Our laboratory customers run Western blots: an electric current carries proteins out of a gel onto a membrane, in a tank of buffer.
We want our own small wet-transfer tank with a lid and leads, to sell beside our power supplies.

1. Volume: 2,000 a year. Works cost: 180 euros at most, electrodes included.
2. It runs four gels at once, each 100 x 100 mm and 0.25 to 3 mm thick. The membrane and papers add 1 mm. Each gel is loaded lying flat and can be taken out alone, with less than 5 N.
3. Transfer must be even over the whole gel.
4. It runs at 100 V DC and up to 0.4 A, for one hour and sometimes two. Buffer starts at 4 °C and must stay below 40 °C, with no help beyond the laboratory's freezer.
5. It needs no more than 1.2 litres of buffer and weighs no more than 2.5 kg filled. A 4 mm magnetic stir bar must turn under the gels.
6. Opening the lid must cut both poles before a 12 mm test finger can reach the liquid or any live metal (IEC 61010-1). It opens with less than 20 N. Gas from the electrodes must escape.
7. A gel run backwards is lost, so nothing should go in the wrong way round.
8. Bench space is 210 x 140 mm without the leads. Height is 250 mm with the leads fitted, to stand under a shelf.
9. The supply has sockets for shrouded 4 mm plugs and stands up to 0.7 m away.
10. Users must see the electrodes bubbling. They rinse everything in distilled water and mild detergent and let it dry. Nothing is autoclaved.
11. We have a machine shop, sheet-metal work, a moulding hall, cable assembly and a bonding room. Regular suppliers do castings, extrusions, thermoforming, plating, printing, cut foam and catalogue parts.

# The design

**What the brief comes down to**

Three things compete: bench space, buffer volume and safety at 100 V. Heat comes next. Full power is 100 V x 0.4 A = 40 W, or 144 kJ in an hour. One litre of buffer would rise by about 34 K, from 4 to 38 °C, which leaves almost no margin, so something frozen has to go in.

The current also makes about 0.27 litres of hydrogen and oxygen an hour, so the lid gets no gasket.

**Four gels in 210 x 140 mm**

Each gel needs a frame round it, and a 114 mm square plate leaves a 7 mm border. Two by two, the plates alone take 228 mm, which is over the limit. I stand the four cassettes one behind another at 15 mm pitch, with one electrode in front and one behind. The electrode carriers are 68.5 mm apart, and all four gels share one field.

The electrodes could be fixed to the tank wall. I put them in a lift-out module instead: two slotted cheeks joined by two carriers. The wires can then be rinsed and repaired outside the tank.

Behind the module is a bay 11 to 13 mm deep for a bought 100 ml freezer pack, 9 mm thick. Melting takes up about 33 kJ. The remaining 111 kJ warms buffer and pack by about 24 K, to 28 °C after an hour. The fill line is 2 mm above the module's walls, so warm buffer can flow over them and down past the pack.

**A tank that wastes no buffer**

The plugs and the ledge that carries the module need length at the top only. Below the ledge I hollow the ends inward. Straight ends would hold about 0.35 litres more and take the fill from 0.98 to 1.33 litres, over the limit. Recesses front and back save another 0.13 litres.

A box bonded from sheet would need many joints and could not easily follow this shape. At 2,000 a year I choose one injection moulding in clear acrylic, with 3 mm walls and 1 degree of draft. It has no hole below the fill line. Two notches that hold the module lie across the mould's pull, so they are milled afterwards.

**Platinum, by the gram**

The anode must not dissolve, so it is platinum, and the cathode is made the same. Two 100 x 100 mm foils only 0.05 mm thick weigh 21 g and would cost several times the whole budget. A 0.25 mm wire about 0.65 m long weighs 0.7 g.

Each wire lies in a serpentine track of five runs, 25 mm apart, in an acrylic carrier. Small nibs hold it for a dab of cement. The nearest gel is only about 12 mm from the wires, so evenness on the two outer gels needs a test.

**The lid is the switch**

A separate switch can be left on. Instead the circuit passes through the lid: 4 mm plugs stand on the module, and sockets sit on the lid. The other way round, lifting the lid would expose live pins. Here the live sockets sit 5 mm inside boots whose mouths are 7 mm wide, too narrow for a 12 mm finger.

The plugs enter 18.5 mm. The module can rise 0.3 mm with the lid, so contact may last for 18.8 mm of lift. The skirt overlaps the rim by 19 mm and still covers it at that point.

The plugs stand 6 mm behind the centre line. A reversed lid lands on their tips, 21.5 mm above the rim, and makes no contact.

At the other end of the leads only colour tells the two supply plugs apart, and swapped plugs would run the gels backwards. A diode between the red lead and its socket, inside the boot, blocks that current. It is rated for 1 A and 1000 V.

Each plug's spring grips with 5 N. Together they pull 10 N, and the loaded module weighs 6.7 N, so the lid would lift it out. A sprung catch on each cheek snaps into the tank. Two steel posts pass through the lid and stand 4.5 mm proud, so the thumbs push the tank down while the fingers raise the lid.

**Clamping 0.25 to 3 mm**

Two plates close to a fixed 6 mm gap, and foam pads take up the difference. With a 0.25 mm gel the stack is 1.25 mm, and four 1.5 mm pads are squeezed to 1.19 mm each, or 21%. A 3 mm gel takes one pad a side, squeezed to 1.0 mm. At a third squeezed I estimate 3 kPa, so 3 kPa x 103 x 100 mm = 31 N pushes the plates apart.

The plates are PBT with 30% glass, 3 mm thick with 5 mm ribs, for stiffness under that load. The 12 mm cassette has a 13 mm slot. Red and black plates come from one tool, with an insert for the black one.

With colour alone to guide the user, a cassette could go in backwards. So the black plate is 2.5 mm narrower along the edge that meets the right cheek, and a key 2 mm deep near the top of each slot there lets only that edge pass. A cassette turned round or upside down stops on the key, 105 mm too high for the lid to go on.

A polypropylene strip with two living hinges joins the lower edges, so the plates close parallel and also open flat. An acetal latch closes the top. Each plate has a grip tab, and the plate opposite has a finger gap.

**Making and buying**

- Moulded: tank, lid, cheeks (rigid PVC, then drilled and tapped), carriers, plates, hinge strips and latches. All have draft.
- Moulded over the sockets, the diode and the soldered leads: the boots, in hard TPU, which holds the M12 x 1.5 thread that screws into the lid.
- Turned: brass sockets, gold plated, and stainless posts.
- Die cut: pads.
- Bought: wire, sleeving, plugs, lead flex, diode, nylon screws, feet, labels, four freezer packs and supply plugs.

**Order of assembly**

1. Fit feet and posts to the tank and leak-test it.
2. Solder each wire to its loose plug, because the PVC would not bear the heat. Sleeve the wire and screw the plug into its cheek.
3. Lay the wires in the carriers, cement them, and screw the carriers to the cheeks.
4. Solder sockets to leads, the red one through the diode with its band toward the socket. Mould the boots and screw them into the lid.
5. Lay pads between a black and a red plate, snap the hinge strip over their lower edges and add the latch.
6. Click in the module, add cassettes and pack, fit the lid, and test continuity and insulation. The red lead must conduct toward its socket and block the other way, since the boot now hides the diode's band.

**Check against the brief**

1. Cost: not costed, so the 180 euros isn't shown. Parts, platinum and labour must be priced before release. Wire instead of foil, one plate tool for two colours and one carrier for both ends serve it.
2. Four gels, 0.25 to 3 mm: met on size. Gels of 2 to 2.6 mm squeeze four pads to half their thickness or less, and that force is to be tested. Drawing a cassette is worked out at 1.7 N; to be tested.
3. Evenness: to be tested. Wires 25 mm apart can leave stripes on the outer gels; if they do, the runs must lie closer.
4. Temperature: about 28 °C after one hour, to be tested. Without heat loss, two hours at full power would reach about 60 °C with one pack, and about 52 °C with a fresh one at half time. So four packs come in the box, and the instructions call for a fresh one each half hour: 288 - 4 x 33 = 156 kJ, or about 34 K, to 38 °C. That is only 2 K under the limit and needs each pack to melt fully, so it isn't shown until tested. If it fails, the packs must hold more.
5. Buffer: met, 0.83 litres free plus 0.15 in the pads. Filled mass: about 2.3 kg with gels, against 2.5 (buffer 1.0, loaded module 0.7, pack 0.1, tank, lid and leads 0.5), met by estimate, to be weighed. Stir bar: met, 5.5 mm clear under the cassettes, for bars that turn within the 68.5 mm between the carriers.
6. Poles cut before access: met at nominal size for a straight lift, since the skirt still overlaps the rim by 0.2 mm when contact ends. Missed if the lid tilts, for which that is too little: its skirt must be deeper, by an amount still to be worked out from the steepest tilt at which a plug still touches and the tolerances of plugs, catches and skirt. A tilted lift and the rest of IEC 61010-1 are to be tested. Opening force: about 13 N by the plugs' rating; to be tested. Gas: in doubt, since the lid lies flat on the rim and a wet seat can seal. The rim needs shallow notches, which aren't in the model yet.
7. Wrong way round: met for lid, module and cassettes, which fit one way only. Supply plugs can still be swapped, but then the diode blocks the current and no gel runs backwards. Still open is the order of gel and membrane in a cassette, which only colour guides: the plates must be marked.
8. Space: met, 190 x 122 mm. The boots end 204 mm above the bench, which leaves 46 mm for the leads to turn over.
9. Supply: met, by shrouded 4 mm plugs on 1.2 m of lead. The far socket sets the length when the supply stands to one side: 0.7 m, plus 0.19 m across the lid and 0.2 m down, makes 1.09 m. Leads of 0.96 m would reach only a supply behind the tank.
10. Visibility: met for the front electrode. The pack hides the rear one, whose bubbles can show only from above, through the translucent green lid. If a trial shows they don't, the lid must be clear. Rinsing: met, as water and mild detergent harm none of the wetted materials. Strong solvents would craze the acrylic.

The model that follows doesn't have the deeper skirt, the rim notches or the marks on the plates yet. It can't be released until it has.

design.py (build123d, millimetres) builds the pieces and their assembly, and ends with product, the parts list, where each made piece names the folder of its shop programs. Its other words: bodies: what moves as one, the first standing still; joins: how the copies of a body hold; joints: a tree, each at 0 in the pose drawn; after: joints that move first; holds_by: the pair that keeps a setting, or hand, or load; loose: taken away before the rest moves; flexible: thin and springy; stops: copies that meet at the end of a range; order: each copy with the way it comes from, and how far; show: about six seconds of the product at work; comes_out: pulls right out; prop: only held or worked on; flexes: a piece that bends as the hinge; limbs: a latch, tab or flap that bends as part of its piece; yearly: how many are made in a year; spec: the ratings, loads, sizes and flows of such a product; harnesses: wires and cables with their ends, holds and runs, cut to length; fills: oil, gas, sand, potting or vacuum in a vessel, not drawn. Part 1 of 2:

FILE: design.py
"""Mini tank blotter: a clear tank, an electrode module with four gel cassettes, a cooling pack, and a safety lid with leads."""
from math import cos, radians, sin, tan

from build123d import *


# Tank; heights from the bench, plan at the rim
WALL, DRAFT = 3, 1
FOOT_H, RIM_Z = 3, 133
LEDGE_Z, FILL_Z, FILL_STEP = 117, 123, 0.4  # a step in the wall is the fill line; warm buffer flows over the module's walls
RIM_L, RIM_W, BASE_L = 182, 112, 151
RECESS_W, RECESS_D, RECESS_SLANT = 69, 8, 2
HOLLOW_R, HOLLOW_D = 70, 6.5
FOOT_X, FOOT_Y, RING_H, GATE_D = 59, 40, 1, 6
TOWER_D, WELL_D = 14, 9
GUIDE_X, GUIDE_T, GUIDE_PLAY, RAMP = 54, 1.4, 0.4, 30
KEEPER_Y, KEEPER_Z, KEEPER_H, KEEPER_DEPTH = -23, 125.3, 5, 2
PACK_L, PACK_T, PACK_H, PACK_Y = 100, 9, 124, 37.5

# Lid and leads
LID_L, LID_W, LID_H, LID_T, SKIRT_T, LID_DRAFT = 190, 122, 22, 3, 2.5, 2
NOTCH_W, NOTCH_D, NOTCH_SLANT = 55, 8.5, 3
TOP_Z = RIM_Z + LID_T
PLUG_X, PLUG_Y = 71, 6
POST_X, POST_Y, POST_D, POST_H, POST_DOME, POST_HOLE = 82.5, 26, 9, 7.5, 2.5, 10
BADGE_L, BADGE_W, BADGE_T, BADGE_R = 34, 17, 1.5, 1.5
LABEL_X, LABEL_Y, LABEL_SIDE = 75, -44.5, 25
SPIGOT_D, SPIGOT_PITCH, SPIGOT_L = 12, 1.5, 5  # M12 x 1.5
BOOT_H, FLANGE_D, FLANGE_T, LEAD_D = 68, 18, 2.5, 2.9
SCOOP_R, SCOOP_X, SCOOP_Z = 120, 4.6, 27
SOCKET_D, SOCKET_L, SOCKET_BORE, SOCKET_DEPTH = 5.8, 24, 4, 20  # 4 mm socket, its mouth level with the lid's top
KEYING_Z, KEYING_W, KEYING_D, MOUTH, FUNNEL_D, THROAT_D = 21.5, 1.5, 4.8, 0.3, 7, 5.3
BARREL_D, BARREL_L, BARREL_BORE, BARREL_DEPTH = LEAD_D, 7, 1.6, 5
DIODE_D, DIODE_L, DIODE_Z, DIODE_LEG, DIODE_TOP = 2.7, 5.2, 1, 0.8, 9  # DO-41; heights from the end of the socket's barrel
SUPPLY_XS, SUPPLY_Y, SUPPLY_D, SUPPLY_L, PIN_L = (44, 58), 172, 10, 60, 19
LEAD_L, LEAD_IN_BOOT, COIL_Y, COIL_R = 1200, 33, 192, 45.8

# Electrode module; heights from its lower edge. It hangs toward the front, and the pack stands behind it
MODULE_Z, MODULE_L, MODULE_H, FRONT_Y = 10, 122, 111, -42.5
CHEEK_W, CHEEK_T, WEB_T, RIB_T, FINE_DRAFT = 68.5, 11.5, 3.5, 2, 0.5
EAR_L, EAR_W, EAR_H, LUG_L, LUG_W, LUG_Y = 15, 8, 11, 19, 10, -33
CATCH_L, CATCH_T, CATCH_BITE, CATCH_PLAY, CATCH_STROKE, TOOTH_W, THUMB_PAD = 45, 2.5, 1.5, 0.3, 5, 8, 11
SIGN_L, SIGN_W, SIGN_Z, SIGN_DEPTH = 9, 1.5, 97, 0.5
FIXING_D, FIXING_PITCH, FIXING_HOLE, POST_SCREW_L = 4, 0.7, 4.5, 8  # ISO 7045 M4
CARRIER_T, SCREW_X, SCREW_ZS, SCREW_D, SCREW_L, SCREW_HEAD = 3, 55, (31, 85), 3, 8, 6.72  # ISO 10642 M3
TRACK_Z, TRACK_PITCH, TRACK_RUNS, TRACK_X, TRACK_W, TRACK_DEPTH = 5, 25, 5, 38, 1.8, 1
ANCHOR_X, NIB_X, NIB_GAP = 47, 35, 0.45
WIRE_D, WIRE_BEND, SLEEVE_D, GROOVE_W, GROOVE_DEPTH, RISER_Y = 0.25, 2, 1.2, 1.1, 2, 13
HEX_AF, HEX_H, NECK_D, NECK_H, PIN_D, STUD_L = 7, 2, 5, 5.5, 3.9, 6  # 4 mm plug with an M4 stud
CAGE_Z, CAGE_L, CAGE_D, CORE_D, LEAF_T, LEAVES = 13, 12, 4.3, 3, 0.25, 6
EAR_DRILLED, EAR_TAPPED = 8.4, 7.2
BACK_Y = FRONT_Y + CHEEK_W + 2 * CARRIER_T
MODULE_Y = (FRONT_Y + BACK_Y) / 2
WIRE_Y = WIRE_D / 2 - TRACK_DEPTH
TRACK_TOP = TRACK_Z + (TRACK_RUNS - 1) * TRACK_PITCH
SEAT = LEDGE_Z - MODULE_Z
EAR_TOP = SEAT + EAR_H
EYE_Z = EAR_TOP + HEX_H + WIRE_D / 2
PLUG_REACH = PLUG_X - MODULE_L / 2
CATCH_ROOT = PLUG_Y - EAR_W / 2
KEEPER_X = MODULE_L / 2 + EAR_L + GUIDE_PLAY

# Cassettes
CASSETTES, SLOT_PITCH = 4, 15
PLATE, PLATE_T, PLATE_R, PLATE_GAP = 114, 3, 3, 6
HOLE_D, HOLE_PITCH, HOLE_ROWS, EDGE_HOLES, CORNER_HOLES = 15, 20, 4, 104, 94
GEL, GEL_T = 100, 2  # gel, membrane and papers as one stack
PAD_W, PAD_T, PAD_R = 103, 1.5, 2
STIFFENER_XS, STIFFENER_L, STIFFENER_T, STIFFENER_H = (-53, 55.5), 106, 2, 5
TAB_X, TAB_H, GAP_W, GAP_DEPTH = 38, 5, 22, 5.5
KEYWAY, KEY_T, KEY_W, KEY_H, KEY_Y = 2.5, 2, 4, 18, 5.5
STRIP_L, STRIP_H, STRIP_FLOOR, LEG_T = 49, 10, 1.5, 1.1
SPINE_W, FILM_W, FILM_T, HOOK_W, HOOK_PLAY, BARB = 0.8, 0.8, 0.3, 12, 0.2, 0.8
PIVOT_X, PIVOT_DROP, PIVOT_HOLE, PIVOT_D, BOSS_H = 20, 3.5, 4.2, 4, 3
LATCH_L, LATCH_H, LATCH_SWING, NUB_H = 44.5, 10, 110, 0.5
FACE_Y = PLATE_GAP / 2 + PLATE_T
BAR_TOP = STRIP_FLOOR + (PLATE - GEL) / 2
SILL_Z = MODULE_Z + WALL
GEL_Z = SILL_Z + PLATE / 2
STRIP_Z = SILL_Z - STRIP_FLOOR
PIVOT_Z = SILL_Z + PLATE - PIVOT_DROP
SLOT_YS = [MODULE_Y + (i - (CASSETTES - 1) / 2) * SLOT_PITCH for i in range(CASSETTES)]
RAIL_T = (CHEEK_W - CASSETTES * SLOT_PITCH + RIB_T) / 2
PAD_FITTED = (PLATE_GAP - GEL_T) / 4
PAD_YS = sorted(side * (GEL_T / 2 + (layer + 0.5) * PAD_FITTED) for side in (-1, 1) for layer in (0, 1))

ON_BASE = (Align.CENTER, Align.CENTER, Align.MIN)
HANGING = (Align.CENTER, Align.CENTER, Align.MAX)


def waisted(length, width, notch, depth, slant, inset):
    """Plan of tank and lid: a rectangle with a notch in each long side."""
    quarter = [(length / 2, width / 2), (notch / 2, width / 2), (notch / 2 - slant, width / 2 - depth)]
    half = quarter + [(-x, y) for x, y in reversed(quarter)]
    with BuildSketch() as plan:
        Polygon(*half, *[(-x, -y) for x, y in half], align=None)
        if inset:
            offset(amount=-inset, kind=Kind.INTERSECTION)
    return plan.sketch


def drafted(sketch, plane, height, angle):
    """A prism that narrows from its sketch on the plane, with sharp corners."""
    with BuildPart() as prism:
        with BuildSketch(plane):
            add(sketch)
        extrude(amount=height)
        draft(prism.faces().filter_by(plane, reverse=True), plane, angle if height > 0 else -angle)
    return prism.part


def uprights(part):
    """The straight upright edges, from the middle of the length outward."""
    edges = part.edges().filter_by(GeomType.LINE).filter_by(lambda e: abs((e % 0).Z) > 0.9)
    return edges.sort_by(lambda e: abs(e.center().X))


def tank_form(inset):
    """The tank's outside, or with an inset of one wall the room in it."""
    with BuildPart() as form:
        plan = waisted(RIM_L, RIM_W, RECESS_W, RECESS_D, RECESS_SLANT, inset)
        add(drafted(plan, Plane.XY.offset(RIM_Z), FOOT_H + inset - RIM_Z, DRAFT))
        # Hollowed ends under the two ledges
        with BuildSketch(Plane.XY.offset(FOOT_H)) as end:
            with Locations((BASE_L / 2 - inset, 0)):
                Rectangle(3 * HOLLOW_R, 3 * HOLLOW_R, align=(Align.MIN, Align.CENTER))
            with Locations((BASE_L / 2 - HOLLOW_D + HOLLOW_R, 0)):
                Circle(HOLLOW_R + inset)
            fillet(end.vertices().sort_by_distance((0, 0))[:2], 12 - inset)
        hollow = extrude(amount=LEDGE_Z - WALL - FOOT_H + inset, taper=DRAFT, mode=Mode.PRIVATE)
        with PolarLocations(0, 2):
            add(hollow.fillet(2.5 if inset else 0.8, hollow.edges().group_by(Axis.Z)[-1]), mode=Mode.SUBTRACT)
        edges = uprights(form).filter_by(lambda e: abs(e.center().Y) > FOOT_Y)
        fillet(edges[:4], 1.5 + inset)
        fillet(edges[4:8], 4.5 - inset)
        fillet(edges[8:], 5 - inset)
        fillet(form.edges().group_by(Axis.Z)[0], 1 if inset else 2.5)
    return form.part


def guide(plane, edge, foot, top, reach, thickness):
    """A rib that stands out from the wall to its edge, with a ramp of that reach at its top"""
    knee = top - reach / tan(radians(RAMP))
    lean = edge + (knee - foot) * tan(radians(FINE_DRAFT))
    with BuildPart() as rib:
        with BuildSketch(plane):
            Polygon((edge, foot), (RIM_L / 2, foot), (RIM_L / 2, top), (lean + reach, top), (lean, knee), align=None)
        extrude(amount=thickness / 2, both=True)
        draft(rib.faces().filter_by(plane), Plane.XY.offset(top), FINE_DRAFT)
    return rib.part


def tank_room():
    floor = FOOT_H + WALL
    with BuildPart() as room:
        add(tank_form(WALL - FILL_STEP))
        split(bisect_by=Plane.XY.offset(FILL_Z))
        add(tank_form(WALL))
        # Ribs lead the module to its place and keep the pack's bay open; the third is the keeper of a catch
        for rib in (guide(Plane.XZ, MODULE_L / 2 + GUIDE_PLAY, floor, LEDGE_Z, 6.5, GUIDE_T),
                    guide(Plane.YZ.offset(GUIDE_X), BACK_Y + GUIDE_PLAY, floor, RIM_Z, 21, GUIDE_T),
                    guide(Plane.XZ.offset(-KEEPER_Y), KEEPER_X, LEDGE_Z, RIM_Z - 1, 3, WALL)):
            add([rib, rib.mirror(Plane.YZ)], mode=Mode.SUBTRACT)
        # Towers carry the posts at the height of the rim
        with BuildSketch(Plane.XY.offset(LEDGE_Z - 1)):
            with Locations((-POST_X, POST_Y), (POST_X, POST_Y)):
                Circle(TOWER_D / 2)
        extrude(amount=RIM_Z - LEDGE_Z + 1, taper=DRAFT, mode=Mode.SUBTRACT)
    return room.part


def tank_moulding():
    with BuildPart() as tank:
        add(tank_form(0))
        add(tank_room(), mode=Mode.SUBTRACT)
        with BuildSketch(Plane.XY.offset(FOOT_H)):
            with GridLocations(2 * FOOT_X, 2 * FOOT_Y, 2, 2):
                Circle(8.5)
                Circle(6.5, mode=Mode.SUBTRACT)
            Circle(GATE_D / 2)  # gate pad
        extrude(amount=-RING_H)
        # The towers are hollow from outside, so that the posts' screws stay dry
        with BuildSketch(Plane.XY.offset(LEDGE_Z - WALL - 1)):
            with Locations((-POST_X, POST_Y), (POST_X, POST_Y)):
                Circle(WELL_D / 2)
        extrude(amount=RIM_Z - LEDGE_Z + 1, taper=DRAFT, mode=Mode.SUBTRACT)
        with Locations((-POST_X, POST_Y, RIM_Z), (POST_X, POST_Y, RIM_Z)):
            Hole(FIXING_HOLE / 2, WALL)
    return tank.part


def make_tank():
    with BuildPart() as tank:
        add(tank_moulding())
        # Notches in the keepers
        with Locations((-KEEPER_X, KEEPER_Y, KEEPER_Z), (KEEPER_X, KEEPER_Y, KEEPER_Z)):
            Box(2 * KEEPER_DEPTH, 2 * WALL, KEEPER_H, align=HANGING, mode=Mode.SUBTRACT)
    return tank.part


def make_foot():
    with BuildPart() as foot:
        Cone(4.2, 5, FOOT_H, align=HANGING)
    return foot.part


def drilled(diameter, depth):
    """Half section of a blind hole with its drill point, from the mouth inward."""
    return [(0, 0), (diameter / 2, 0), (diameter / 2, depth), (0, depth + diameter / 2 / tan(radians(59)))]


def make_post():
    """A thumb on it holds the tank down while the lid is drawn off its plugs."""
    with BuildPart() as post:
        Cylinder(POST_D / 2, POST_H, align=ON_BASE)
        fillet(post.edges().sort_by(Axis.Z)[-1], POST_DOME)
        Hole(FIXING_D / 2)
    return post.part


def lid_form(inset, top):
    """The lid's outside, or the room under it; the lid's top face lies at z = 0."""
    with BuildPart() as form:
        plan = waisted(LID_L, LID_W, NOTCH_W, NOTCH_D, NOTCH_SLANT, inset)
        add(drafted(plan, Plane.XY.offset(-LID_H), LID_H + top, LID_DRAFT))
        edges = uprights(form)
        fillet(edges[:4], 2.5 + inset)
        fillet(edges[4:8], 4.5 - inset)
        fillet(edges[8:], 6.5 - inset)
        fillet(form.edges().group_by(Axis.Z)[-1], 3.3 - inset)
    return form.part


def make_lid():
    with BuildPart() as lid:
        add(lid_form(0, 0))
        add(lid_form(SKIRT_T, -LID_T), mode=Mode.SUBTRACT)
        with Locations((-PLUG_X, PLUG_Y), (PLUG_X, PLUG_Y)):
            Cylinder(FLANGE_D / 2, SPIGOT_L, align=HANGING)  # threaded boss
            Hole(SPIGOT_D / 2, SPIGOT_L)
        fillet(lid.edges().filter_by(GeomType.CIRCLE).group_by(SortBy.RADIUS)[-1].group_by(Axis.Z)[-1], 1)
        with Locations((-POST_X, POST_Y), (POST_X, POST_Y)):
            Hole(POST_HOLE / 2, LID_T)
    return lid.part


def make_badge():
    with BuildPart() as badge:
        with BuildSketch():
            RectangleRounded(BADGE_L, BADGE_W, BADGE_R)
        extrude(amount=BADGE_T)
        fillet(badge.edges().group_by(Axis.Z)[-1], 1.2)
    return badge.part


def make_warning_label():
    with BuildPart() as label:
        with BuildSketch() as outline:
            RegularPolygon(LABEL_SIDE / 2 / cos(radians(30)), 3, rotation=90)
            fillet(outline.vertices(), 1)
        extrude(amount=0.2)
    return label.part


def make_socket():
    with BuildPart() as socket:
        with BuildSketch(Plane.XZ):
            Rectangle(SOCKET_D / 2, SOCKET_L, align=Align.MIN)
            Rectangle(BARREL_D / 2, SOCKET_L + BARREL_L, align=Align.MIN)
            with Locations((KEYING_D / 2, KEYING_Z)):
                Rectangle(1, KEYING_W, align=Align.MIN, mode=Mode.SUBTRACT)
            Polygon(*drilled(SOCKET_BORE, SOCKET_DEPTH), align=None, mode=Mode.SUBTRACT)
            Polygon(*[(r, SOCKET_L + BARREL_L - z) for r, z in drilled(BARREL_BORE, BARREL_DEPTH)], align=None, mode=Mode.SUBTRACT)
        revolve(axis=Axis.Z)
        chamfer(socket.edges().group_by(Axis.Z)[0].sort_by(SortBy.RADIUS)[0], MOUTH)
    return socket.part


def make_diode():
    """It sits in the red boot's bore. Its lower leg is folded double to fill the socket's barrel."""
    with BuildPart() as diode:
        Cylinder(DIODE_LEG / 2, DIODE_TOP, align=ON_BASE)
        Cylinder(BARREL_BORE / 2, BARREL_DEPTH, align=HANGING)
        with Locations((0, 0, DIODE_Z)):
            Cylinder(DIODE_D / 2, DIODE_L, align=ON_BASE)
    return diode.part


def funnel():
    """The boot's mouth, which guides the plug and shrouds the socket"""
    with BuildPart() as room:
        with BuildSketch(Plane.XZ):
            Polygon((0, -SPIGOT_L), (FUNNEL_D / 2, -SPIGOT_L), (THROAT_D / 2, 0), (0, 0), align=None)
        revolve(axis=Axis.Z)
    return room.part


def make_boot():
    with BuildPart() as boot:
        with BuildSketch(Plane.XZ) as section:
            with BuildLine():
                grip = Spline((6.2, FLANGE_T), (5, 7.5), (4.75, 14), (5.15, 27), (5, 38), (4.1, 50))
                Polyline(grip @ 1, (2.6, BOOT_H), (LEAD_D / 2, BOOT_H), (LEAD_D / 2, -SPIGOT_L), (SPIGOT_D / 2, -SPIGOT_L),
                         (SPIGOT_D / 2, 0), (FLANGE_D / 2, 0.1), (FLANGE_D / 2, FLANGE_T - 0.2), grip @ 0)
            make_face()
            fillet(section.vertices().sort_by_distance((FLANGE_D, FLANGE_T))[0], 0.8)
            # Grooves of the strain relief
            with Locations(*[grip @ 1 + (Vector(2.6, BOOT_H) - grip @ 1) * (i / 8) for i in range(1, 8)]):
                Rectangle(0.6, 0.8, mode=Mode.SUBTRACT)
            # Room of the socket
            Rectangle(SOCKET_D / 2, SOCKET_L, align=Align.MIN, mode=Mode.SUBTRACT)
            with Locations((KEYING_D / 2, KEYING_Z)):
                Rectangle(1, KEYING_W, align=Align.MIN)
        revolve(axis=Axis.Z)
        add(funnel(), mode=Mode.SUBTRACT)
        with BuildSketch(Plane.XZ):
            with Locations((-SCOOP_R - SCOOP_X, SCOOP_Z), (SCOOP_R + SCOOP_X, SCOOP_Z)):
                Circle(SCOOP_R)  # finger scoop
            Rectangle(2 * SCOOP_X + 2, 2 * BOOT_H, mode=Mode.INTERSECT)
        extrude(amount=FLANGE_D, both=True, mode=Mode.SUBTRACT)
    return boot.part


def make_supply_plug():
    """Shrouded 4 mm plug"""
    with BuildPart() as plug:
        with BuildSketch(Plane.XZ):
            root = SUPPLY_L - PIN_L
            Polygon((0, 0), (2.6, 0), (SUPPLY_D / 2, 16), (SUPPLY_D / 2, root), (4, root), (4, SUPPLY_L + 1), (3.3, SUPPLY_L + 1),
                    (3.3, root), (2, root), (2, SUPPLY_L - 1), (1.2, SUPPLY_L), (0, SUPPLY_L), align=None)
        revolve(axis=Axis.Z)
    return plug.part


def catch_outline():
    """A leaf that runs forward from the ear's end to a thumb pad"""
    with BuildSketch() as leaf:
        with Locations((CATCH_ROOT - CATCH_L, MODULE_H)):
            Rectangle(CATCH_L + 1, EAR_TOP - MODULE_H, align=Align.MIN)
            Rectangle(THUMB_PAD, THUMB_PAD, align=Align.MIN)
        fillet(leaf.vertices().sort_by(Axis.X)[:4], 1.5)
    return leaf.sketch


def ear_core():
    """The hollow in the ear's root"""
    with BuildPart() as core:
        with BuildSketch(Plane.YZ.offset(-WEB_T)):
            with Locations((PLUG_Y, SEAT + EAR_H / 2)):
                RectangleRounded(3, 5.5, 1)
        extrude(amount=WEB_T + PLUG_REACH - FIXING_D, taper=DRAFT)
    return core.part


def cheek_recesses(side):
    """A groove that grips the riser's sleeve, a plus beside the anode and a minus beside the cathode"""
    with BuildPart() as recesses:
        with BuildSketch(Plane.YZ):
            with BuildLine():
                FilletPolyline((MODULE_Y + side * CHEEK_W / 2, TRACK_TOP), (RISER_Y, TRACK_TOP), (RISER_Y, EAR_TOP), radius=WIRE_BEND)
            trace(line_width=GROOVE_W)
        extrude(amount=-GROOVE_DEPTH)
        with BuildSketch(Plane.YZ):
            plus, minus = [(MODULE_Y + way * (CHEEK_W / 2 - SIGN_L), SIGN_Z) for way in (-1, 1)]
            with Locations(plus, minus):
                Rectangle(SIGN_L, SIGN_W)
            with Locations(plus):
                Rectangle(SIGN_W, SIGN_L)
        extrude(amount=-SIGN_DEPTH)
    return recesses.part


def cheek_moulding(side):
    """The left (-1) or right (1) cheek. Its outer face lies at x = 0, the tank's middle at y = 0."""
    standing = (Align.CENTER, Align.MIN)
    with BuildSketch() as ribs:
        with Locations((MODULE_Y, 0)):
            outline = Rectangle(CHEEK_W, MODULE_H, align=standing)
        with Locations(*[(y, 0) for y in SLOT_YS]):
            half = (SLOT_PITCH - RIB_T) / 2
            flank = [(half, WALL), (half, MODULE_H - 3), (half + 0.5, MODULE_H)]
            Polygon(*flank, *[(-y, z) for y, z in reversed(flank)], align=None, mode=Mode.SUBTRACT)
    with BuildSketch() as web:
        add(outline)
        with Locations((CATCH_ROOT, 0)):
            Rectangle(RISER_Y + WALL - CATCH_ROOT, EAR_TOP, align=Align.MIN)
    # The ear, which takes the plug, and a lug rest on the tank's ledge
    with BuildSketch() as ear:
        with Locations((PLUG_Y, SEAT)):
            Rectangle(EAR_W, EAR_H, align=standing)
        offset(amount=PLUG_REACH * tan(radians(FINE_DRAFT)), kind=Kind.INTERSECTION)
    with BuildSketch() as lug:
        with Locations((LUG_Y, SEAT - EAR_L * tan(radians(FINE_DRAFT)))):
            Rectangle(LUG_W, WALL, align=standing)
    with BuildPart() as cheek:
        for sketch, depth in ((web, -WEB_T), (ribs, -CHEEK_T), (ear, EAR_L), (lug, LUG_L)):
            add(drafted(sketch.sketch, Plane.YZ, depth, FINE_DRAFT))
        add([ear_core(), cheek_recesses(side)], mode=Mode.SUBTRACT)
        # A key in each slot of the right cheek, above the carrier's screws, lets only a black plate's narrow edge pass
        if side > 0:
            with BuildSketch(Plane.YZ.offset(-WEB_T)):
                with Locations(*[(y + KEY_Y, MODULE_H - 3) for y in SLOT_YS]):
                    Rectangle(KEY_W, KEY_H, align=(Align.CENTER, Align.MAX))
            extrude(amount=-KEY_T, taper=FINE_DRAFT)
        # The catch's tooth snaps into the tank's keeper, so that the lid cannot lift the module
        with BuildSketch(Plane.YZ.offset(EAR_L)):
            add(catch_outline())
        extrude(amount=-CATCH_T)
        with BuildSketch(Plane.XZ.offset(-KEEPER_Y)):
            tip, top = GUIDE_PLAY + CATCH_BITE, KEEPER_Z - CATCH_PLAY - MODULE_Z - MODULE_H
            with Locations((EAR_L, MODULE_H)):
                Polygon((0, 0), (tip, tip / tan(radians(RAMP))), (tip, top), (0, top), align=None)
        extrude(amount=TOOTH_W / 2, both=True)
        # A peg behind the thumb pad meets the carrier's corner before the leaf is overbent
        with BuildSketch(Plane.YZ.offset(EAR_L - CATCH_T)):
            with Locations((CATCH_ROOT - CATCH_L, EAR_TOP)):
                Rectangle(CATCH_T, 2 * CATCH_T, align=(Align.MIN, Align.MAX))
        extrude(amount=CATCH_STROKE + CATCH_T - EAR_L, taper=FINE_DRAFT)
        if side < 0:
            mirror(about=Plane.YZ, mode=Mode.REPLACE)
    return cheek.part


def make_cheek(side):
    with BuildPart() as cheek:
        add(cheek_moulding(side))
        with Locations(*[Location((side * (SCREW_X - MODULE_L / 2), MODULE_Y + way * CHEEK_W / 2, z), (90, 0, 0))
                         for way in (-1, 1) for z in SCREW_ZS]):
            Hole(SCREW_D / 2, RAIL_T)
        # The plug's hole is blind, so that no buffer reaches its stud
        mouth = (side * PLUG_REACH, PLUG_Y, EAR_TOP)
        with BuildSketch(Plane(mouth, x_dir=(1, 0, 0), z_dir=(0, 1, 0))):
            Polygon(*drilled(FIXING_D - FIXING_PITCH, EAR_DRILLED), align=None)
            Rectangle(FIXING_D / 2, 2 * EAR_TAPPED, align=(Align.MIN, Align.CENTER))
        revolve(axis=Axis(mouth, (0, 0, 1)), mode=Mode.SUBTRACT)
    return cheek.part


def serpentine(y):
    """The electrode's runs and turns, from the first run at the bottom to the last run at the top."""
    with BuildLine() as line:
        for run in range(TRACK_RUNS):
            way, z = (-1) ** (run + 1), TRACK_Z + run * TRACK_PITCH
            straight = Line((-way * TRACK_X, y, z), (way * TRACK_X, y, z))
            if run < TRACK_RUNS - 1:
                ThreePointArc(straight @ 1, (way * (TRACK_X + TRACK_PITCH / 2), y, z + TRACK_PITCH / 2), (way * TRACK_X, y, z + TRACK_PITCH))
    return line.line


def sleeve_bed():
    """The deeper end of the track, where the cheek's rail covers the sleeve"""
    with BuildPart() as bed:
        with Locations(((CHEEK_T - MODULE_L) / 2, 0, TRACK_TOP)):
            Box(CHEEK_T, SLEEVE_D - 2 * WIRE_Y, TRACK_W + 0.4)
    return bed.part


def make_carrier():
    """The inner face, with the track, lies at y = 0."""
    with BuildSketch() as outline:
        Rectangle(MODULE_L, EAR_TOP, align=(Align.CENTER, Align.MIN))
        with Locations((0, MODULE_H)):
            Rectangle(GEL, EAR_H, align=(Align.CENTER, Align.MIN), mode=Mode.SUBTRACT)  # room for fingers
    with BuildPart() as carrier:
        add(drafted(outline.sketch, Plane.XZ, CARRIER_T, DRAFT))
        fillet(carrier.edges().sort_by(SortBy.LENGTH)[:8], 2)
        with BuildLine() as track:
            Line((ANCHOR_X + 1.5, 0, TRACK_Z), (TRACK_X, 0, TRACK_Z))
            add(serpentine(0))
            Line((-TRACK_X, 0, TRACK_TOP), (-SCREW_X, 0, TRACK_TOP))
        with BuildSketch(Plane.YZ.offset(ANCHOR_X + 1.5)):
            with Locations((0, TRACK_Z)):
                Rectangle(2 * TRACK_DEPTH, TRACK_W)
        sweep(path=track.wire(), mode=Mode.SUBTRACT)
        add(sleeve_bed(), mode=Mode.SUBTRACT)
        # A dab of acrylic cement fixes the wire between the nibs at both ends of each run; the cheeks trap it at the turns
        with BuildSketch(Plane.XZ):
            with Locations(*[(0, (TRACK_Z + TRACK_TOP) / 2 + side * (NIB_GAP / 2 + 1)) for side in (-1, 1)]):
                with GridLocations(2 * NIB_X, TRACK_PITCH, 2, TRACK_RUNS):
                    SlotOverall(3.5, 2)
        extrude(amount=TRACK_DEPTH)
        with Locations(Plane.XZ.offset(CARRIER_T)):
            with Locations(*[(side * SCREW_X, z) for side in (-1, 1) for z in SCREW_ZS]):
                CounterSinkHole(1.7, SCREW_HEAD / 2, counter_sink_angle=90)
            with Locations((ANCHOR_X, TRACK_Z)):
                Hole(0.75)
    return carrier.part


def riser_corners(side):
    """In its carrier's frame: the wire's way round the left (-1) or right (1) cheek to the plug's neck"""
    x = (SLEEVE_D - MODULE_L) / 2
    riser, eye = (CHEEK_W / 2 + side * (MODULE_Y - y) for y in (RISER_Y, PLUG_Y + (NECK_D + WIRE_D) / 2))
    return [(x, WIRE_Y, TRACK_TOP), (x, riser, TRACK_TOP), (x, riser, EYE_Z), (x, eye, EYE_Z), (-PLUG_X, eye, EYE_Z)]


def make_electrode(side):
    """Soft wire, wrapped round the plug's neck and laid by hand along the track to the anchor hole."""
    with BuildPart() as electrode:
        with BuildLine() as path:
            start = (ANCHOR_X, 0.5 - CARRIER_T, TRACK_Z)
            FilletPolyline(start, (ANCHOR_X, WIRE_Y, TRACK_Z), (TRACK_X, WIRE_Y, TRACK_Z), radius=0.75)
            add(serpentine(WIRE_Y))
            corners = riser_corners(side)
            FilletPolyline((-TRACK_X, WIRE_Y, TRACK_TOP), *corners, radius=WIRE_BEND)
            radius = (NECK_D + WIRE_D) / 2
            neck = Vector(corners[-1]) + (0, side * radius)
            ThreePointArc(corners[-1], neck + (-radius, 0), neck + (radius, 0))
        with BuildSketch(Plane(start, x_dir=(1, 0, 1), z_dir=(0, 1, 0))):
            Circle(WIRE_D / 2)
        sweep(path=path.wire())
    return electrode.part


def make_sleeve(side):
    """It hugs the wire, so that no buffer wicks up to the plug"""
    *corners, eye = riser_corners(side)
    start = (CHEEK_T - MODULE_L / 2, WIRE_Y, TRACK_TOP)
    with BuildPart() as sleeve:
        with BuildLine():
            FilletPolyline(start, *corners, Vector(eye) + (4.5, 0), radius=WIRE_BEND)
        with BuildSketch(Plane(start, z_dir=(1, 0, 0))):
            Circle(SLEEVE_D / 2)
            Circle(WIRE_D / 2, mode=Mode.SUBTRACT)
        sweep()
    return sleeve.part


def make_plug():
    """4 mm panel plug; its hexagon seats on the ear at z = 0"""
    with BuildPart() as plug:
        Cylinder(PIN_D / 2, HEX_H + NECK_H + PIN_L, align=ON_BASE)
        fillet(plug.edges().sort_by(Axis.Z)[-1], 1.2)
        Cylinder(NECK_D / 2, HEX_H + NECK_H, align=ON_BASE)
        Cylinder(FIXING_D / 2, STUD_L, align=HANGING)
        with BuildSketch():
            RegularPolygon(HEX_AF / 2, 6, major_radius=False)
        extrude(amount=HEX_H)
        with BuildSketch(Plane.XY.offset(CAGE_Z)):
            Circle(PIN_D)
            Circle(CORE_D / 2, mode=Mode.SUBTRACT)
        extrude(amount=CAGE_L, mode=Mode.SUBTRACT)
    return plug.part


def make_contact_spring():
    """The plug's cage of bowed leaves, captive in the pin's waist and drawn free"""
    with BuildPart() as cage:
        with BuildSketch(Plane.XZ):
            with BuildLine():
                inner, outer = [ThreePointArc((CORE_D / 2 + t, 0), (CAGE_D / 2 - LEAF_T + t, CAGE_L / 2), (CORE_D / 2 + t, CAGE_L))
                                for t in (0, LEAF_T)]
                add([inner, outer])
                Line(inner @ 0, outer @ 0)
                Line(inner @ 1, outer @ 1)
            make_face()
        revolve(axis=Axis.Z)
        with Locations((0, 0, CAGE_L / 2)):
            with PolarLocations(CAGE_D / 2, LEAVES):
                Box(CORE_D, 0.8, CAGE_L - 2, mode=Mode.SUBTRACT)
    return cage.part


def make_plate(keyway):
    """The face toward the pads lies at z = 0. The black plate is narrower by a keyway along one edge."""
    edge, lean = PLATE / 2, radians(LATCH_SWING - 90)
    pivot = (-PIVOT_X, edge - PIVOT_DROP)
    with BuildSketch() as outline:
        with Locations((keyway / 2, 0)):
            Rectangle(PLATE - keyway, PLATE)
        # A grip tab, whose flank stops the open latch, and a finger gap that faces the other plate's tab
        half = TAB_X - PIVOT_X - LATCH_H / 2 / cos(lean) - PIVOT_DROP * tan(lean)
        with Locations((-TAB_X, edge)):
            Trapezoid(2 * half, TAB_H, 180 - LATCH_SWING, align=(Align.CENTER, Align.MIN))
        with Locations((TAB_X, edge)):
            Rectangle(GAP_W, 2 * GAP_DEPTH, mode=Mode.SUBTRACT)
    with BuildPart() as plate:
        add(drafted(outline.sketch, Plane.XY, PLATE_T, DRAFT))
        corners = uprights(plate)
        fillet(corners[-4:], PLATE_R)
        fillet(corners[:-4], 1.5)
        # Ribs, which pass those of the other plate, stiffen the side edges and shut the pads in; a boss takes the latch
        with BuildSketch():
            with Locations(*[(x, 0) for x in STIFFENER_XS]):
                SlotOverall(STIFFENER_L, STIFFENER_T, rotation=90)
        extrude(amount=-STIFFENER_H, taper=DRAFT)
        with Locations(pivot):
            Cylinder(PIVOT_DROP - 0.1, BOSS_H, align=HANGING)
        with BuildSketch() as holes:
            with GridLocations(HOLE_PITCH, EDGE_HOLES, HOLE_ROWS, 2):
                Circle(HOLE_D / 2)
            Rectangle(GEL, GEL, mode=Mode.INTERSECT)
            fillet(holes.vertices(), 1)
            add(holes.sketch, rotation=90)
            with GridLocations(HOLE_PITCH, HOLE_PITCH, HOLE_ROWS, HOLE_ROWS):
                Circle(HOLE_D / 2)
            with GridLocations(CORNER_HOLES, CORNER_HOLES, 2, 2):
                Circle(3)
            with Locations((TAB_X, GEL / 2)):
                Rectangle(GAP_W + HOLE_D, HOLE_D, mode=Mode.SUBTRACT)  # solid under the finger gap
        extrude(amount=PLATE_T, mode=Mode.SUBTRACT)
        with Locations(pivot):
            Hole(PIVOT_HOLE / 2)
    return plate.part


def hook_windows():
    """The openings under the hinge strip's four hooks."""
    with BuildPart() as windows:
        with BuildSketch():
            with GridLocations(HOLE_PITCH, 2 * FACE_Y - 1.4, 2, 2):
                Rectangle(HOOK_W + 0.4, 2)
        extrude(amount=BAR_TOP + HOOK_PLAY, taper=DRAFT)
    return windows.part


def make_hinge_strip():
    """Two clips for the plates' edge bars, joined to a spine by two living hinges; the pads stand on them."""
    spine, clip, inner, outer = SPINE_W / 2, SPINE_W / 2 + FILM_W, PLATE_GAP / 2, FACE_Y + LEG_T
    with BuildPart() as strip:
        with BuildSketch(Plane.YZ):
            Polygon((0, 0), (outer, 0), (outer - 0.1, STRIP_H), (FACE_Y + 0.1, STRIP_H), (FACE_Y, STRIP_FLOOR), (inner, STRIP_FLOOR),
                    (inner - 0.1, BAR_TOP), (clip + 0.1, BAR_TOP), (clip, FILM_T), (spine, FILM_T), (spine - 0.1, LEG_T), (0, LEG_T), align=None)
        extrude(amount=STRIP_L / 2, both=True)
        draft(strip.faces().filter_by(Axis.X), Plane.XY, DRAFT)
        with BuildSketch(Plane.YZ.offset(-HOLE_PITCH / 2), Plane.YZ.offset(HOLE_PITCH / 2)):
            catch = BAR_TOP + HOOK_PLAY
            Polygon((FACE_Y - BARB, catch), (FACE_Y + 0.5, catch), (FACE_Y + 0.1, STRIP_H), (FACE_Y - BARB, catch + 0.3), align=None)
        extrude(amount=HOOK_W / 2, both=True)
        mirror(about=Plane.XZ)
        add(hook_windows(), mode=Mode.SUBTRACT)
    return strip.part


def latch_channel():
    """The room between the latch's legs, with a lead-in at its mouth."""
    with BuildPart() as channel:
        with BuildSketch(Plane.YZ):
            side = [(FACE_Y + 0.5, -LATCH_H / 2), (FACE_Y + 0.1, 2 - LATCH_H / 2), (FACE_Y, PIVOT_DROP)]
            Polygon(*side, *[(-y, z) for y, z in reversed(side)], align=None)
        extrude(amount=LATCH_L, both=True)
    return channel.part


def nub_window():
    """The opening in the latch's back over the detent nub."""
    with BuildPart() as window:
        with Locations((-2 * PIVOT_X, 0.7 - FACE_Y)):
            Box(PIVOT_HOLE + 0.4, 1.6, LATCH_H / 2, align=ON_BASE)
    return window.part


def make_latch():
    """A channel that swings about the y axis on a split stud; shut, its nub sits in the red plate's spare pivot hole."""
    top, outer, barb_y, heel = LATCH_H / 2, FACE_Y + LEG_T, PLATE_GAP / 2 - BOSS_H - 0.2, 7
    with BuildPart() as latch:
        with BuildSketch():
            with Locations(((top - LATCH_L) / 2, 0)):
                Rectangle(LATCH_L + top, 2 * outer)
        extrude(amount=top, taper=DRAFT)
        mirror(about=Plane.XY)
        chamfer(latch.edges().filter_by(Axis.X).group_by(Axis.Z)[-1], 0.6)
        with BuildSketch(Plane.XZ):
            with Locations((-LATCH_L, 0)):
                SlotCenterToCenter(2 * LATCH_L - 1, LATCH_H)
        extrude(amount=2 * outer, both=True, mode=Mode.INTERSECT)
        add([latch_channel(), nub_window()], mode=Mode.SUBTRACT)
        with Locations((0, FACE_Y)):
            Box(2 * heel, 3 * outer, LATCH_H, align=(Align.CENTER, Align.MAX, Align.CENTER), mode=Mode.SUBTRACT)
        with Locations(Plane((-2 * PIVOT_X, -FACE_Y - 0.1, 0), z_dir=(0, 1, 0))):
            Cone(PIVOT_HOLE / 2, 0.6, NUB_H + 0.1, align=ON_BASE)
        with BuildSketch():
            r, catch = PIVOT_D / 2, PIVOT_HOLE / 2 + 0.3
            Polygon((0, barb_y - 1.8), (r - 0.2, barb_y - 1.8), (catch, barb_y - 0.4), (catch, barb_y), (r, barb_y),
                    (r, FACE_Y + 0.5), (0, FACE_Y + 0.5), align=None)
        revolve(axis=Axis.Y)
        with BuildSketch():
            SlotOverall(2 * FACE_Y, 1.6, rotation=90)
        extrude(amount=PIVOT_D, both=True, mode=Mode.SUBTRACT)
        # Flats let the barbs pass the hole
        with Locations(*[(0, barb_y, side * catch) for side in (-1, 1)]):
            Box(2 * PIVOT_D, 2, 2, align=(Align.CENTER, Align.MAX, Align.CENTER), mode=Mode.SUBTRACT)
    return latch.part


def make_pad():
    """Open-cell polyester sponge, drawn free: squeezed by a third it presses with 3 kPa. A 3 mm gel takes one a side."""
    with BuildPart() as pad:
        with BuildSketch():
            RectangleRounded(PAD_W, GEL, PAD_R)
        extrude(amount=PAD_T / 2, both=True)
    return pad.part


def make_gel_stack():
    with BuildPart() as stack:
        Box(GEL, GEL_T, GEL)
    return stack.part


def make_cooling_pack():
    with BuildPart() as pack:
        Box(PACK_L, PACK_T, PACK_H, align=ON_BASE)
        fillet(pack.edges(), 3)
    return pack.part


def make_post_screw():
    with BuildPart() as screw:
        Cylinder(4, 3.1, align=ON_BASE)
        fillet(screw.edges().sort_by(Axis.Z)[-1], 1.6)
        Cylinder(FIXING_D / 2, POST_SCREW_L, align=HANGING)
        with BuildSketch(screw.faces().sort_by(Axis.Z)[-1]):
            Rectangle(4.4, 1)
            Rectangle(1, 4.4)
        extrude(amount=-2, mode=Mode.SUBTRACT)
    return screw.part


def make_screw():
    with BuildPart() as screw:
        Cone(SCREW_D / 2, SCREW_HEAD / 2, (SCREW_HEAD - SCREW_D) / 2, align=HANGING)
        Cylinder(SCREW_D / 2, SCREW_L, align=HANGING)
        with BuildSketch():
            RegularPolygon(1, 6, major_radius=False)
        extrude(amount=-1.2, mode=Mode.SUBTRACT)
    return screw.part

if __name__ == "__main__":
    foot, post, screw, post_screw = make_foot(), make_post(), make_screw(), make_post_screw()
    carrier, plug, socket, boot = make_carrier(), make_plug(), make_socket(), make_boot()
    red_plate, black_plate = make_plate(0), make_plate(KEYWAY)
    strip, latch, pad, gel = make_hinge_strip(), make_latch(), make_pad(), make_gel_stack()
    label, spring, supply_plug = make_warning_label(), make_contact_spring(), make_supply_plug()
    sides, turned, stood = (-1, 1), Rot(Z=180), Rot(X=90)
    front = Pos(0, FRONT_Y + CARRIER_T, MODULE_Z)
    back = Pos(0, BACK_Y - CARRIER_T, MODULE_Z) * turned
    ears = [Pos(s * PLUG_X, PLUG_Y, MODULE_Z + EAR_TOP) for s in sides]
    screws = [face * Pos(s * SCREW_X, -CARRIER_T, z) * stood for face in (front, back) for s in sides for z in SCREW_ZS]
    assembly = Compound(children=[
        Location() * make_tank(),  # Tank-1
        *[Pos(s * FOOT_X, t * FOOT_Y, FOOT_H) * foot for s in sides for t in sides],  # Foot
        *[Pos(s * POST_X, POST_Y, RIM_Z) * post for s in sides],  # Post
        *[Pos(s * POST_X, POST_Y, RIM_Z - WALL) * Rot(X=180) * post_screw for s in sides],  # Post screw
        Pos(-MODULE_L / 2, 0, MODULE_Z) * make_cheek(-1),  # Left cheek-1
        Pos(MODULE_L / 2, 0, MODULE_Z) * make_cheek(1),  # Right cheek-1
        *[place * carrier for place in (front, back)],  # Carrier
        *[place * screw for place in screws],  # Screw
        front * make_electrode(-1),  # Anode-1
        back * make_electrode(1),  # Cathode-1
        front * make_sleeve(-1),  # Anode sleeve-1
        back * make_sleeve(1),  # Cathode sleeve-1
        *[place * plug for place in ears],  # Plug
        *[place * Pos(Z=CAGE_Z) * spring for place in ears],  # Contact spring
        Pos(0, PACK_Y, FOOT_H + WALL) * make_cooling_pack(),  # Cooling pack-1
        *[Pos(0, y - PLATE_GAP / 2, GEL_Z) * stood * red_plate for y in SLOT_YS],  # Red plate
        *[Pos(0, y + PLATE_GAP / 2, GEL_Z) * turned * stood * black_plate for y in SLOT_YS],  # Black plate
        *[Pos(0, y, STRIP_Z) * strip for y in SLOT_YS],  # Hinge strip
        *[Pos(PIVOT_X, y, PIVOT_Z) * latch for y in SLOT_YS],  # Latch
        *[Pos(0, y + dy, GEL_Z) * stood * pad for y in SLOT_YS for dy in PAD_YS],  # Pad
        *[Pos(0, y, GEL_Z) * gel for y in SLOT_YS],  # Gel stack
        Pos(Z=TOP_Z) * make_lid(),  # Lid-1
        Pos(Z=TOP_Z) * make_badge(),  # Badge-1
        *[Pos(s * LABEL_X, LABEL_Y, TOP_Z) * label for s in sides],  # Warning label
        *[Pos(s * PLUG_X, PLUG_Y, TOP_Z) * socket for s in sides],  # Socket
        Pos(-PLUG_X, PLUG_Y, TOP_Z + SOCKET_L + BARREL_L) * make_diode(),  # Diode-1
        Pos(-PLUG_X, PLUG_Y, TOP_Z) * boot,  # Red boot-1
        Pos(PLUG_X, PLUG_Y, TOP_Z) * boot,  # Black boot-1
        Pos(SUPPLY_XS[0], SUPPLY_Y, SUPPLY_D / 2) * stood * supply_plug,  # Red supply plug-1
        Pos(SUPPLY_XS[1], SUPPLY_Y, SUPPLY_D / 2) * stood * supply_plug,  # Black supply plug-1
    ])

POST_THREAD = [{"male": False, "d": FIXING_D, "pitch": FIXING_PITCH, "from": [0, 0, 0], "to": [0, 0, POST_H]}]
PLUG_THREAD = [{"male": True, "d": FIXING_D, "pitch": FIXING_PITCH, "from": [0, 0, 0], "to": [0, 0, -STUD_L]}]
BOOT_THREAD = [{"male": True, "d": SPIGOT_D, "pitch": SPIGOT_PITCH, "from": [0, 0, 0], "to": [0, 0, -SPIGOT_L]}]
LID_THREADS = [{"male": False, "d": SPIGOT_D, "pitch": SPIGOT_PITCH, "from": [x, PLUG_Y, 0], "to": [x, PLUG_Y, -SPIGOT_L]}
               for x in (-PLUG_X, PLUG_X)]
ELECTRODE = {"bought": "annealed platinum wire 0.25, cut from the reel", "material": "platinum", "finish": "silver", "flexible": True}
SLEEVING = {"bought": "silicone sleeving 0.25 x 1.2", "material": "silicone"}
PANEL_PLUG = {"bought": "4 mm panel plug with cage spring and M4 stud, gold over nickel, 5 N", "finish": "gold"}
CHEEKS = {"left": -1, "right": 1}
NUMBERS = range(1, CASSETTES + 1)
LID_LIFT, MODULE_LIFT, CASSETTE_LIFT, CATCH_SWING = 300, 135, 250, 6.5
LID_OFF = {"lid": LID_LIFT}


def cheek_threads(side):
    """The plug's thread, then those of the four carrier screws."""
    x, plug = side * (SCREW_X - MODULE_L / 2), [side * PLUG_REACH, PLUG_Y]
    return [{"male": False, "d": FIXING_D, "pitch": FIXING_PITCH, "from": [*plug, EAR_TOP], "to": [*plug, EAR_TOP - EAR_TAPPED]},
            *[{"male": False, "d": SCREW_D, "pitch": 0.5, "from": [x, MODULE_Y + way * CHEEK_W / 2, z],
               "to": [x, MODULE_Y + way * (CHEEK_W / 2 - RAIL_T), z]} for way in (-1, 1) for z in SCREW_ZS]]


def copies(piece, *numbers):
    return [f"{piece}-{n}" for n in numbers]


def pads(n):
    """The four pads of a cassette, from the red plate to the black."""
    return copies("Pad", *range(4 * n - 3, 4 * n + 1))


def put(names, way, travel):
    return {"put": names, "from": way, "travel": travel}


UP, DOWN, FRONT, BACK = [0, 0, 1], [0, 0, -1], [0, -1, 0], [0, 1, 0]


def carrier_steps(n, pole, way):
    """The straight wire is soldered to its loose plug, since the PVC ear cannot bear the heat, and then sleeved.
    The plug is screwed in cold, and the wire is laid in the cheek's groove and the carrier's track."""
    return [{"group": pole, "steps": [{"put": [f"Plug-{n}", f"Contact spring-{n}"]}, {"put": [f"{pole}-1"], "in_place": "wound"},
                                      {"put": [f"{pole} sleeve-1"], "in_place": "threaded"}]},
            put([f"@{pole}"], UP, 15), put([f"Carrier-{n}"], way, 15), put(copies("Screw", *range(4 * n - 3, 4 * n + 1)), way, 15)]


def catch_limb(hand, side):
    x0, x1 = sorted([side * (CATCH_STROKE - 0.5), side * (EAR_L + CATCH_T)])
    return {"name": f"{hand} catch", "of": f"{hand.title()} cheek-1", "range": [0, CATCH_SWING],
            "box": [[x0, CATCH_ROOT - CATCH_L - 1, MODULE_H - 0.5], [x1, CATCH_ROOT - 0.2, MODULE_H + THUMB_PAD + 1]],
            "at": [side * (MODULE_L / 2 + EAR_L - CATCH_T / 2), CATCH_ROOT, MODULE_Z + (MODULE_H + EAR_TOP) / 2], "axis": [0, 0, -side]}


def cassette_steps(n):
    layers = [*pads(n)[:2], f"Gel stack-{n}", *pads(n)[2:]]
    return [{"put": [f"Black plate-{n}"]}, *[put([layer], FRONT, 20) for layer in reversed(layers)],
            put([f"Red plate-{n}"], FRONT, 20), put([f"Hinge strip-{n}"], DOWN, 15),
            {"put": [f"Latch-{n}"], "turn": {"at": [PIVOT_X, SLOT_YS[n - 1], PIVOT_Z], "axis": BACK, "angle": LATCH_SWING - 10},
             "from": BACK, "travel": 20}]


def lead(colour, n, root, rise, way):
    """A lead from its socket, or the diode that rises from it, through the boot, over the back of the lid and in a coil
    on the bench to its supply plug."""
    side, plug_x = (-1) ** n, SUPPLY_XS[n - 1]
    turns = [(COIL_R - (1260 - angle) / 80, radians(angle)) for angle in range(45, 1260, 45)]
    coil = [[plug_x + side * (COIL_R + r * cos(a)), COIL_Y + r * sin(a), LEAD_D / 2] for r, a in turns]
    return {"name": f"{colour} lead", "after": root,
            "ends": {"socket": {"on": root, "by": "solder", "at": [side * PLUG_X, PLUG_Y, TOP_Z + SOCKET_L + BARREL_L + rise], "out": UP},
                     "supply": {"on": f"{colour} supply plug-1", "by": "mould", "at": [plug_x, SUPPLY_Y, SUPPLY_D / 2], "out": BACK}},
            "holds": {"boot": {"by": f"{colour} boot-1", "at": [side * PLUG_X, PLUG_Y, TOP_Z + BOOT_H - 3], "along": UP, "after": f"{colour} boot-1"}},
            "runs": [["socket", LEAD_IN_BOOT - rise, "boot", LEAD_L, *way, *coil, "supply"]],
            "wires": [[colour, "socket.1", "supply.1", f"1 mm2 flex 600 V {colour.lower()}", 0.4]]}


def act(name, joint, grip, at, hold, by, curve):
    return {"act": name, "joint": joint, "from": curve[0][0], "to": curve[-1][0], "grip": grip, "at": at, "hold": hold, "by": by,
            "curve": curve, "source": "worked"}


CONTACTS = [["Contact spring-1", "Socket-1"], ["Contact spring-2", "Socket-2"]]
SLOT = [["Black plate-1", "Right cheek-1"]]
CLAMP = [["Latch-1", "Red plate-1"], ["Pad-1", "Red plate-1"]]
LID_GRIP = [LID_L / 2 - 1, POST_Y, TOP_Z - LID_H]
CASSETTE_GRIP = [TAB_X, SLOT_YS[0] + FACE_Y - PLATE_T / 2, SILL_Z + PLATE + 1]
CATCH_GRIP = [MODULE_L / 2 + EAR_L, CATCH_ROOT - CATCH_L + THUMB_PAD / 2, MODULE_Z + MODULE_H + THUMB_PAD / 2]
LATCH_GRIP = [PIVOT_X - LATCH_L + 3, SLOT_YS[0], PIVOT_Z + LATCH_H / 2]
COVER_GRIP = [-2 * HOLE_PITCH, SLOT_YS[0] - FACE_Y, PIVOT_Z]

product = {
    "name": "Mini tank blotter",
    "yearly": 2000,
    "pieces": {
        "Tank": {"folder": "tank", "material": "acrylic", "finish": "clear"},
        "Foot": {"bought": "FOOT 10x3", "finish": "clear"},
        "Post": {"folder": "post", "material": "stainless steel 316", "finish": "polished stainless steel", "threads": POST_THREAD},
        **{f"{hand.title()} cheek": {"folder": f"{hand}_cheek", "material": "PVC", "finish": "#d6d0bc plastic", "threads": cheek_threads(side)}
           for hand, side in CHEEKS.items()},
        "Carrier": {"folder": "carrier", "material": "acrylic", "finish": "clear"},
        "Screw": {"bought": "ISO10642 M3x8", "material": "PA6", "finish": "#d6d0bc plastic"},
        "Anode": ELECTRODE,
        "Cathode": ELECTRODE,
        "Anode sleeve": {**SLEEVING, "finish": "red rubber"},
        "Cathode sleeve": {**SLEEVING, "finish": "black rubber"},
        "Plug": {**PANEL_PLUG, "material": "brass C360", "threads": PLUG_THREAD},
        "Contact spring": {**PANEL_PLUG, "material": "beryllium copper", "flexible": True},
        "Post screw": {"bought": "ISO7045 M4x8", "material": "PA6", "finish": "#d6d0bc plastic"},
        "Cooling pack": {"bought": "freezer gel pack 100 ml, 100 x 124 x 9", "material": "LDPE", "finish": "white plastic", "grams": 110},
        "Red plate": {"folder": "red_plate", "material": "PBT-GF30", "finish": "#c01c1c plastic"},
        "Black plate": {"folder": "black_plate", "material": "PBT-GF30", "finish": "black plastic"},
        "Hinge strip": {"folder": "hinge_strip", "material": "PP", "finish": "#c4bca8 plastic", "flexible": True},
        "Latch": {"folder": "latch", "material": "acetal (POM)", "finish": "#c4bca8 plastic", "flexible": True},
        "Pad": {"folder": "pad", "material": "foam", "finish": "#1c4078 foam"},
        "Gel stack": {"bought": "gel 100 x 100 x 1 with membrane and filter papers", "finish": "white plastic", "grams": 20, "prop": True},
        "Lid": {"folder": "lid", "material": "acrylic", "finish": "#148a28 translucent plastic", "threads": LID_THREADS},
        "Badge": {"bought": "self-adhesive domed label 34 x 17", "material": "PVC", "finish": "#d2b8a8 plastic"},
        "Warning label": {"bought": "self-adhesive warning triangle 25", "material": "PVC", "finish": "#f5c95a plastic"},
        "Socket": {"folder": "socket", "material": "brass C360", "finish": "gold"},
        "Diode": {"bought": "diode 1N4007, 1 A 1000 V, DO-41", "finish": "black plastic", "grams": 0.3},
        # Hard TPU holds a thread, bends at the thin tip, and bonds to the lead's PVC jacket
        "Red boot": {"folder": "boot", "material": "TPU", "finish": "#c0143c plastic", "threads": BOOT_THREAD},
        "Black boot": {"folder": "boot", "material": "TPU", "finish": "#241a16 plastic", "threads": BOOT_THREAD},
        "Red supply plug": {"bought": "shrouded 4 mm plug, red, 1000 V", "finish": "#c0143c plastic", "grams": 8},
        "Black supply plug": {"bought": "shrouded 4 mm plug, black, 1000 V", "finish": "#241a16 plastic", "grams": 8},
    },
    "bodies": {
        "tank": ["Tank-1"],
        "module": ["Left cheek-1", "Right cheek-1", *copies("Carrier", 1, 2), *copies("Screw", *range(1, 9)), "Anode-1", "Cathode-1",
                   "Anode sleeve-1", "Cathode sleeve-1", *copies("Plug", 1, 2), *copies("Contact spring", 1, 2)],
        "pack": ["Cooling pack-1"],
        "lid": ["Lid-1", "Badge-1", *copies("Warning label", 1, 2), *copies("Socket", 1, 2), "Diode-1", "Red boot-1", "Black boot-1"],
        **{f"cassette {n}": [f"Black plate-{n}", f"Hinge strip-{n}", f"Gel stack-{n}", *pads(n)] for n in NUMBERS},
        **{f"cover {n}": [f"Red plate-{n}"] for n in NUMBERS},
        **{f"latch {n}": [f"Latch-{n}"] for n in NUMBERS},
    },
    "joins": [
        *[[foot, "Tank-1", "glue"] for foot in copies("Foot", 1, 2, 3, 4)],
        *[[label, "Lid-1", "glue"] for label in ("Badge-1", "Warning label-1", "Warning label-2")],
        ["Red boot-1", "Socket-1", "overmould"], ["Black boot-1", "Socket-2", "overmould"],
        ["Diode-1", "Socket-1", "solder"],
        ["Anode-1", "Plug-1", "solder"], ["Cathode-1", "Plug-2", "solder"],
        ["Anode-1", "Carrier-1", "glue"], ["Cathode-1", "Carrier-2", "glue"],
        *[[f"Hinge strip-{n}", f"{colour} plate-{n}", "snap"] for n in NUMBERS for colour in ("Red", "Black")],
        # The pads stand on the hinge strip between the plates' ribs, and the shut plates squeeze them
        *[[pad, f"Hinge strip-{n}", "rests"] for n in NUMBERS for pad in pads(n)],
    ],
    "joints": [
        {"name": "lid", "type": "slide", "on": "tank", "moves": "lid", "at": [0, PLUG_Y, TOP_Z], "axis": UP, "range": [0, LID_LIFT],
         "loose": True, "holds_by": ["Contact spring-1", "Socket-1"]},
        {"name": "module", "type": "slide", "on": "tank", "moves": "module", "at": [0, 0, LEDGE_Z], "axis": UP, "range": [0, MODULE_LIFT],
         "comes_out": True, "holds_by": "hand", "after": {**LID_OFF, "left catch": CATCH_SWING, "right catch": CATCH_SWING}},
        {"name": "pack", "type": "slide", "on": "tank", "moves": "pack", "at": [0, PACK_Y, GEL_Z], "axis": UP, "range": [0, MODULE_LIFT],
         "loose": True, "after": LID_OFF},
        *[{"name": f"cassette {n}", "type": "slide", "on": "module", "moves": f"cassette {n}", "at": [0, y, GEL_Z], "axis": UP,
           "range": [0, CASSETTE_LIFT], "comes_out": True, "holds_by": "hand", "after": LID_OFF} for n, y in zip(NUMBERS, SLOT_YS)],
        *[{"name": f"latch {n}", "type": "hinge", "on": f"cassette {n}", "moves": f"latch {n}", "at": [PIVOT_X, y + FACE_Y - PLATE_T / 2, PIVOT_Z],
           "axis": BACK, "range": [0, LATCH_SWING], "holds_by": [f"Latch-{n}", f"Red plate-{n}"],
           "after": {**LID_OFF, f"cassette {n}": CASSETTE_LIFT}} for n, y in zip(NUMBERS, SLOT_YS)],
        *[{"name": f"cover {n}", "type": "hinge", "on": f"cassette {n}", "moves": f"cover {n}", "at": [0, y, STRIP_Z], "axis": [1, 0, 0],
           "range": [0, 180], "flexes": f"Hinge strip-{n}",
           "after": {**LID_OFF, f"cassette {n}": CASSETTE_LIFT, f"latch {n}": LATCH_SWING}} for n, y in zip(NUMBERS, SLOT_YS)],
    ],
    "limbs": [catch_limb(hand, side) for hand, side in CHEEKS.items()],
    "stops": [
        {"joint": "lid", "at": 0, "between": ["Lid-1", "Tank-1"]},
        {"joint": "module", "at": 0, "between": ["Left cheek-1", "Tank-1"]},
        *[{"joint": f"{hand} catch", "at": CATCH_SWING, "between": [f"{hand} catch", "Carrier-1"]} for hand in CHEEKS],
        {"joint": "pack", "at": 0, "between": ["Cooling pack-1", "Tank-1"]},
        *[{"joint": f"cassette {n}", "at": 0, "between": [f"Black plate-{n}", "Left cheek-1"]} for n in NUMBERS],
        *[{"joint": f"latch {n}", "at": end, "between": [f"Latch-{n}", f"Black plate-{n}"]} for n in NUMBERS for end in (0, LATCH_SWING)],
    ],
    "harnesses": [
        lead("Red", 1, "Diode-1", DIODE_TOP, [[-68, 7, 215], [-61, 14, 221], [-47, 30, 215], [-33, 46, 197], [-28, 57, 175], [-31, 67, 133], [-8, 80, 45], [2, 115, 4], [-18, 165, 5]]),
        lead("Black", 2, "Socket-2", 0, [[69, 8, 214], [65, 18, 224], [60, 38, 225], [65, 52, 209], [75, 60, 179], [77, 67, 133], [70, 80, 45], [92, 115, 4], [120, 165, 5]]),
    ],
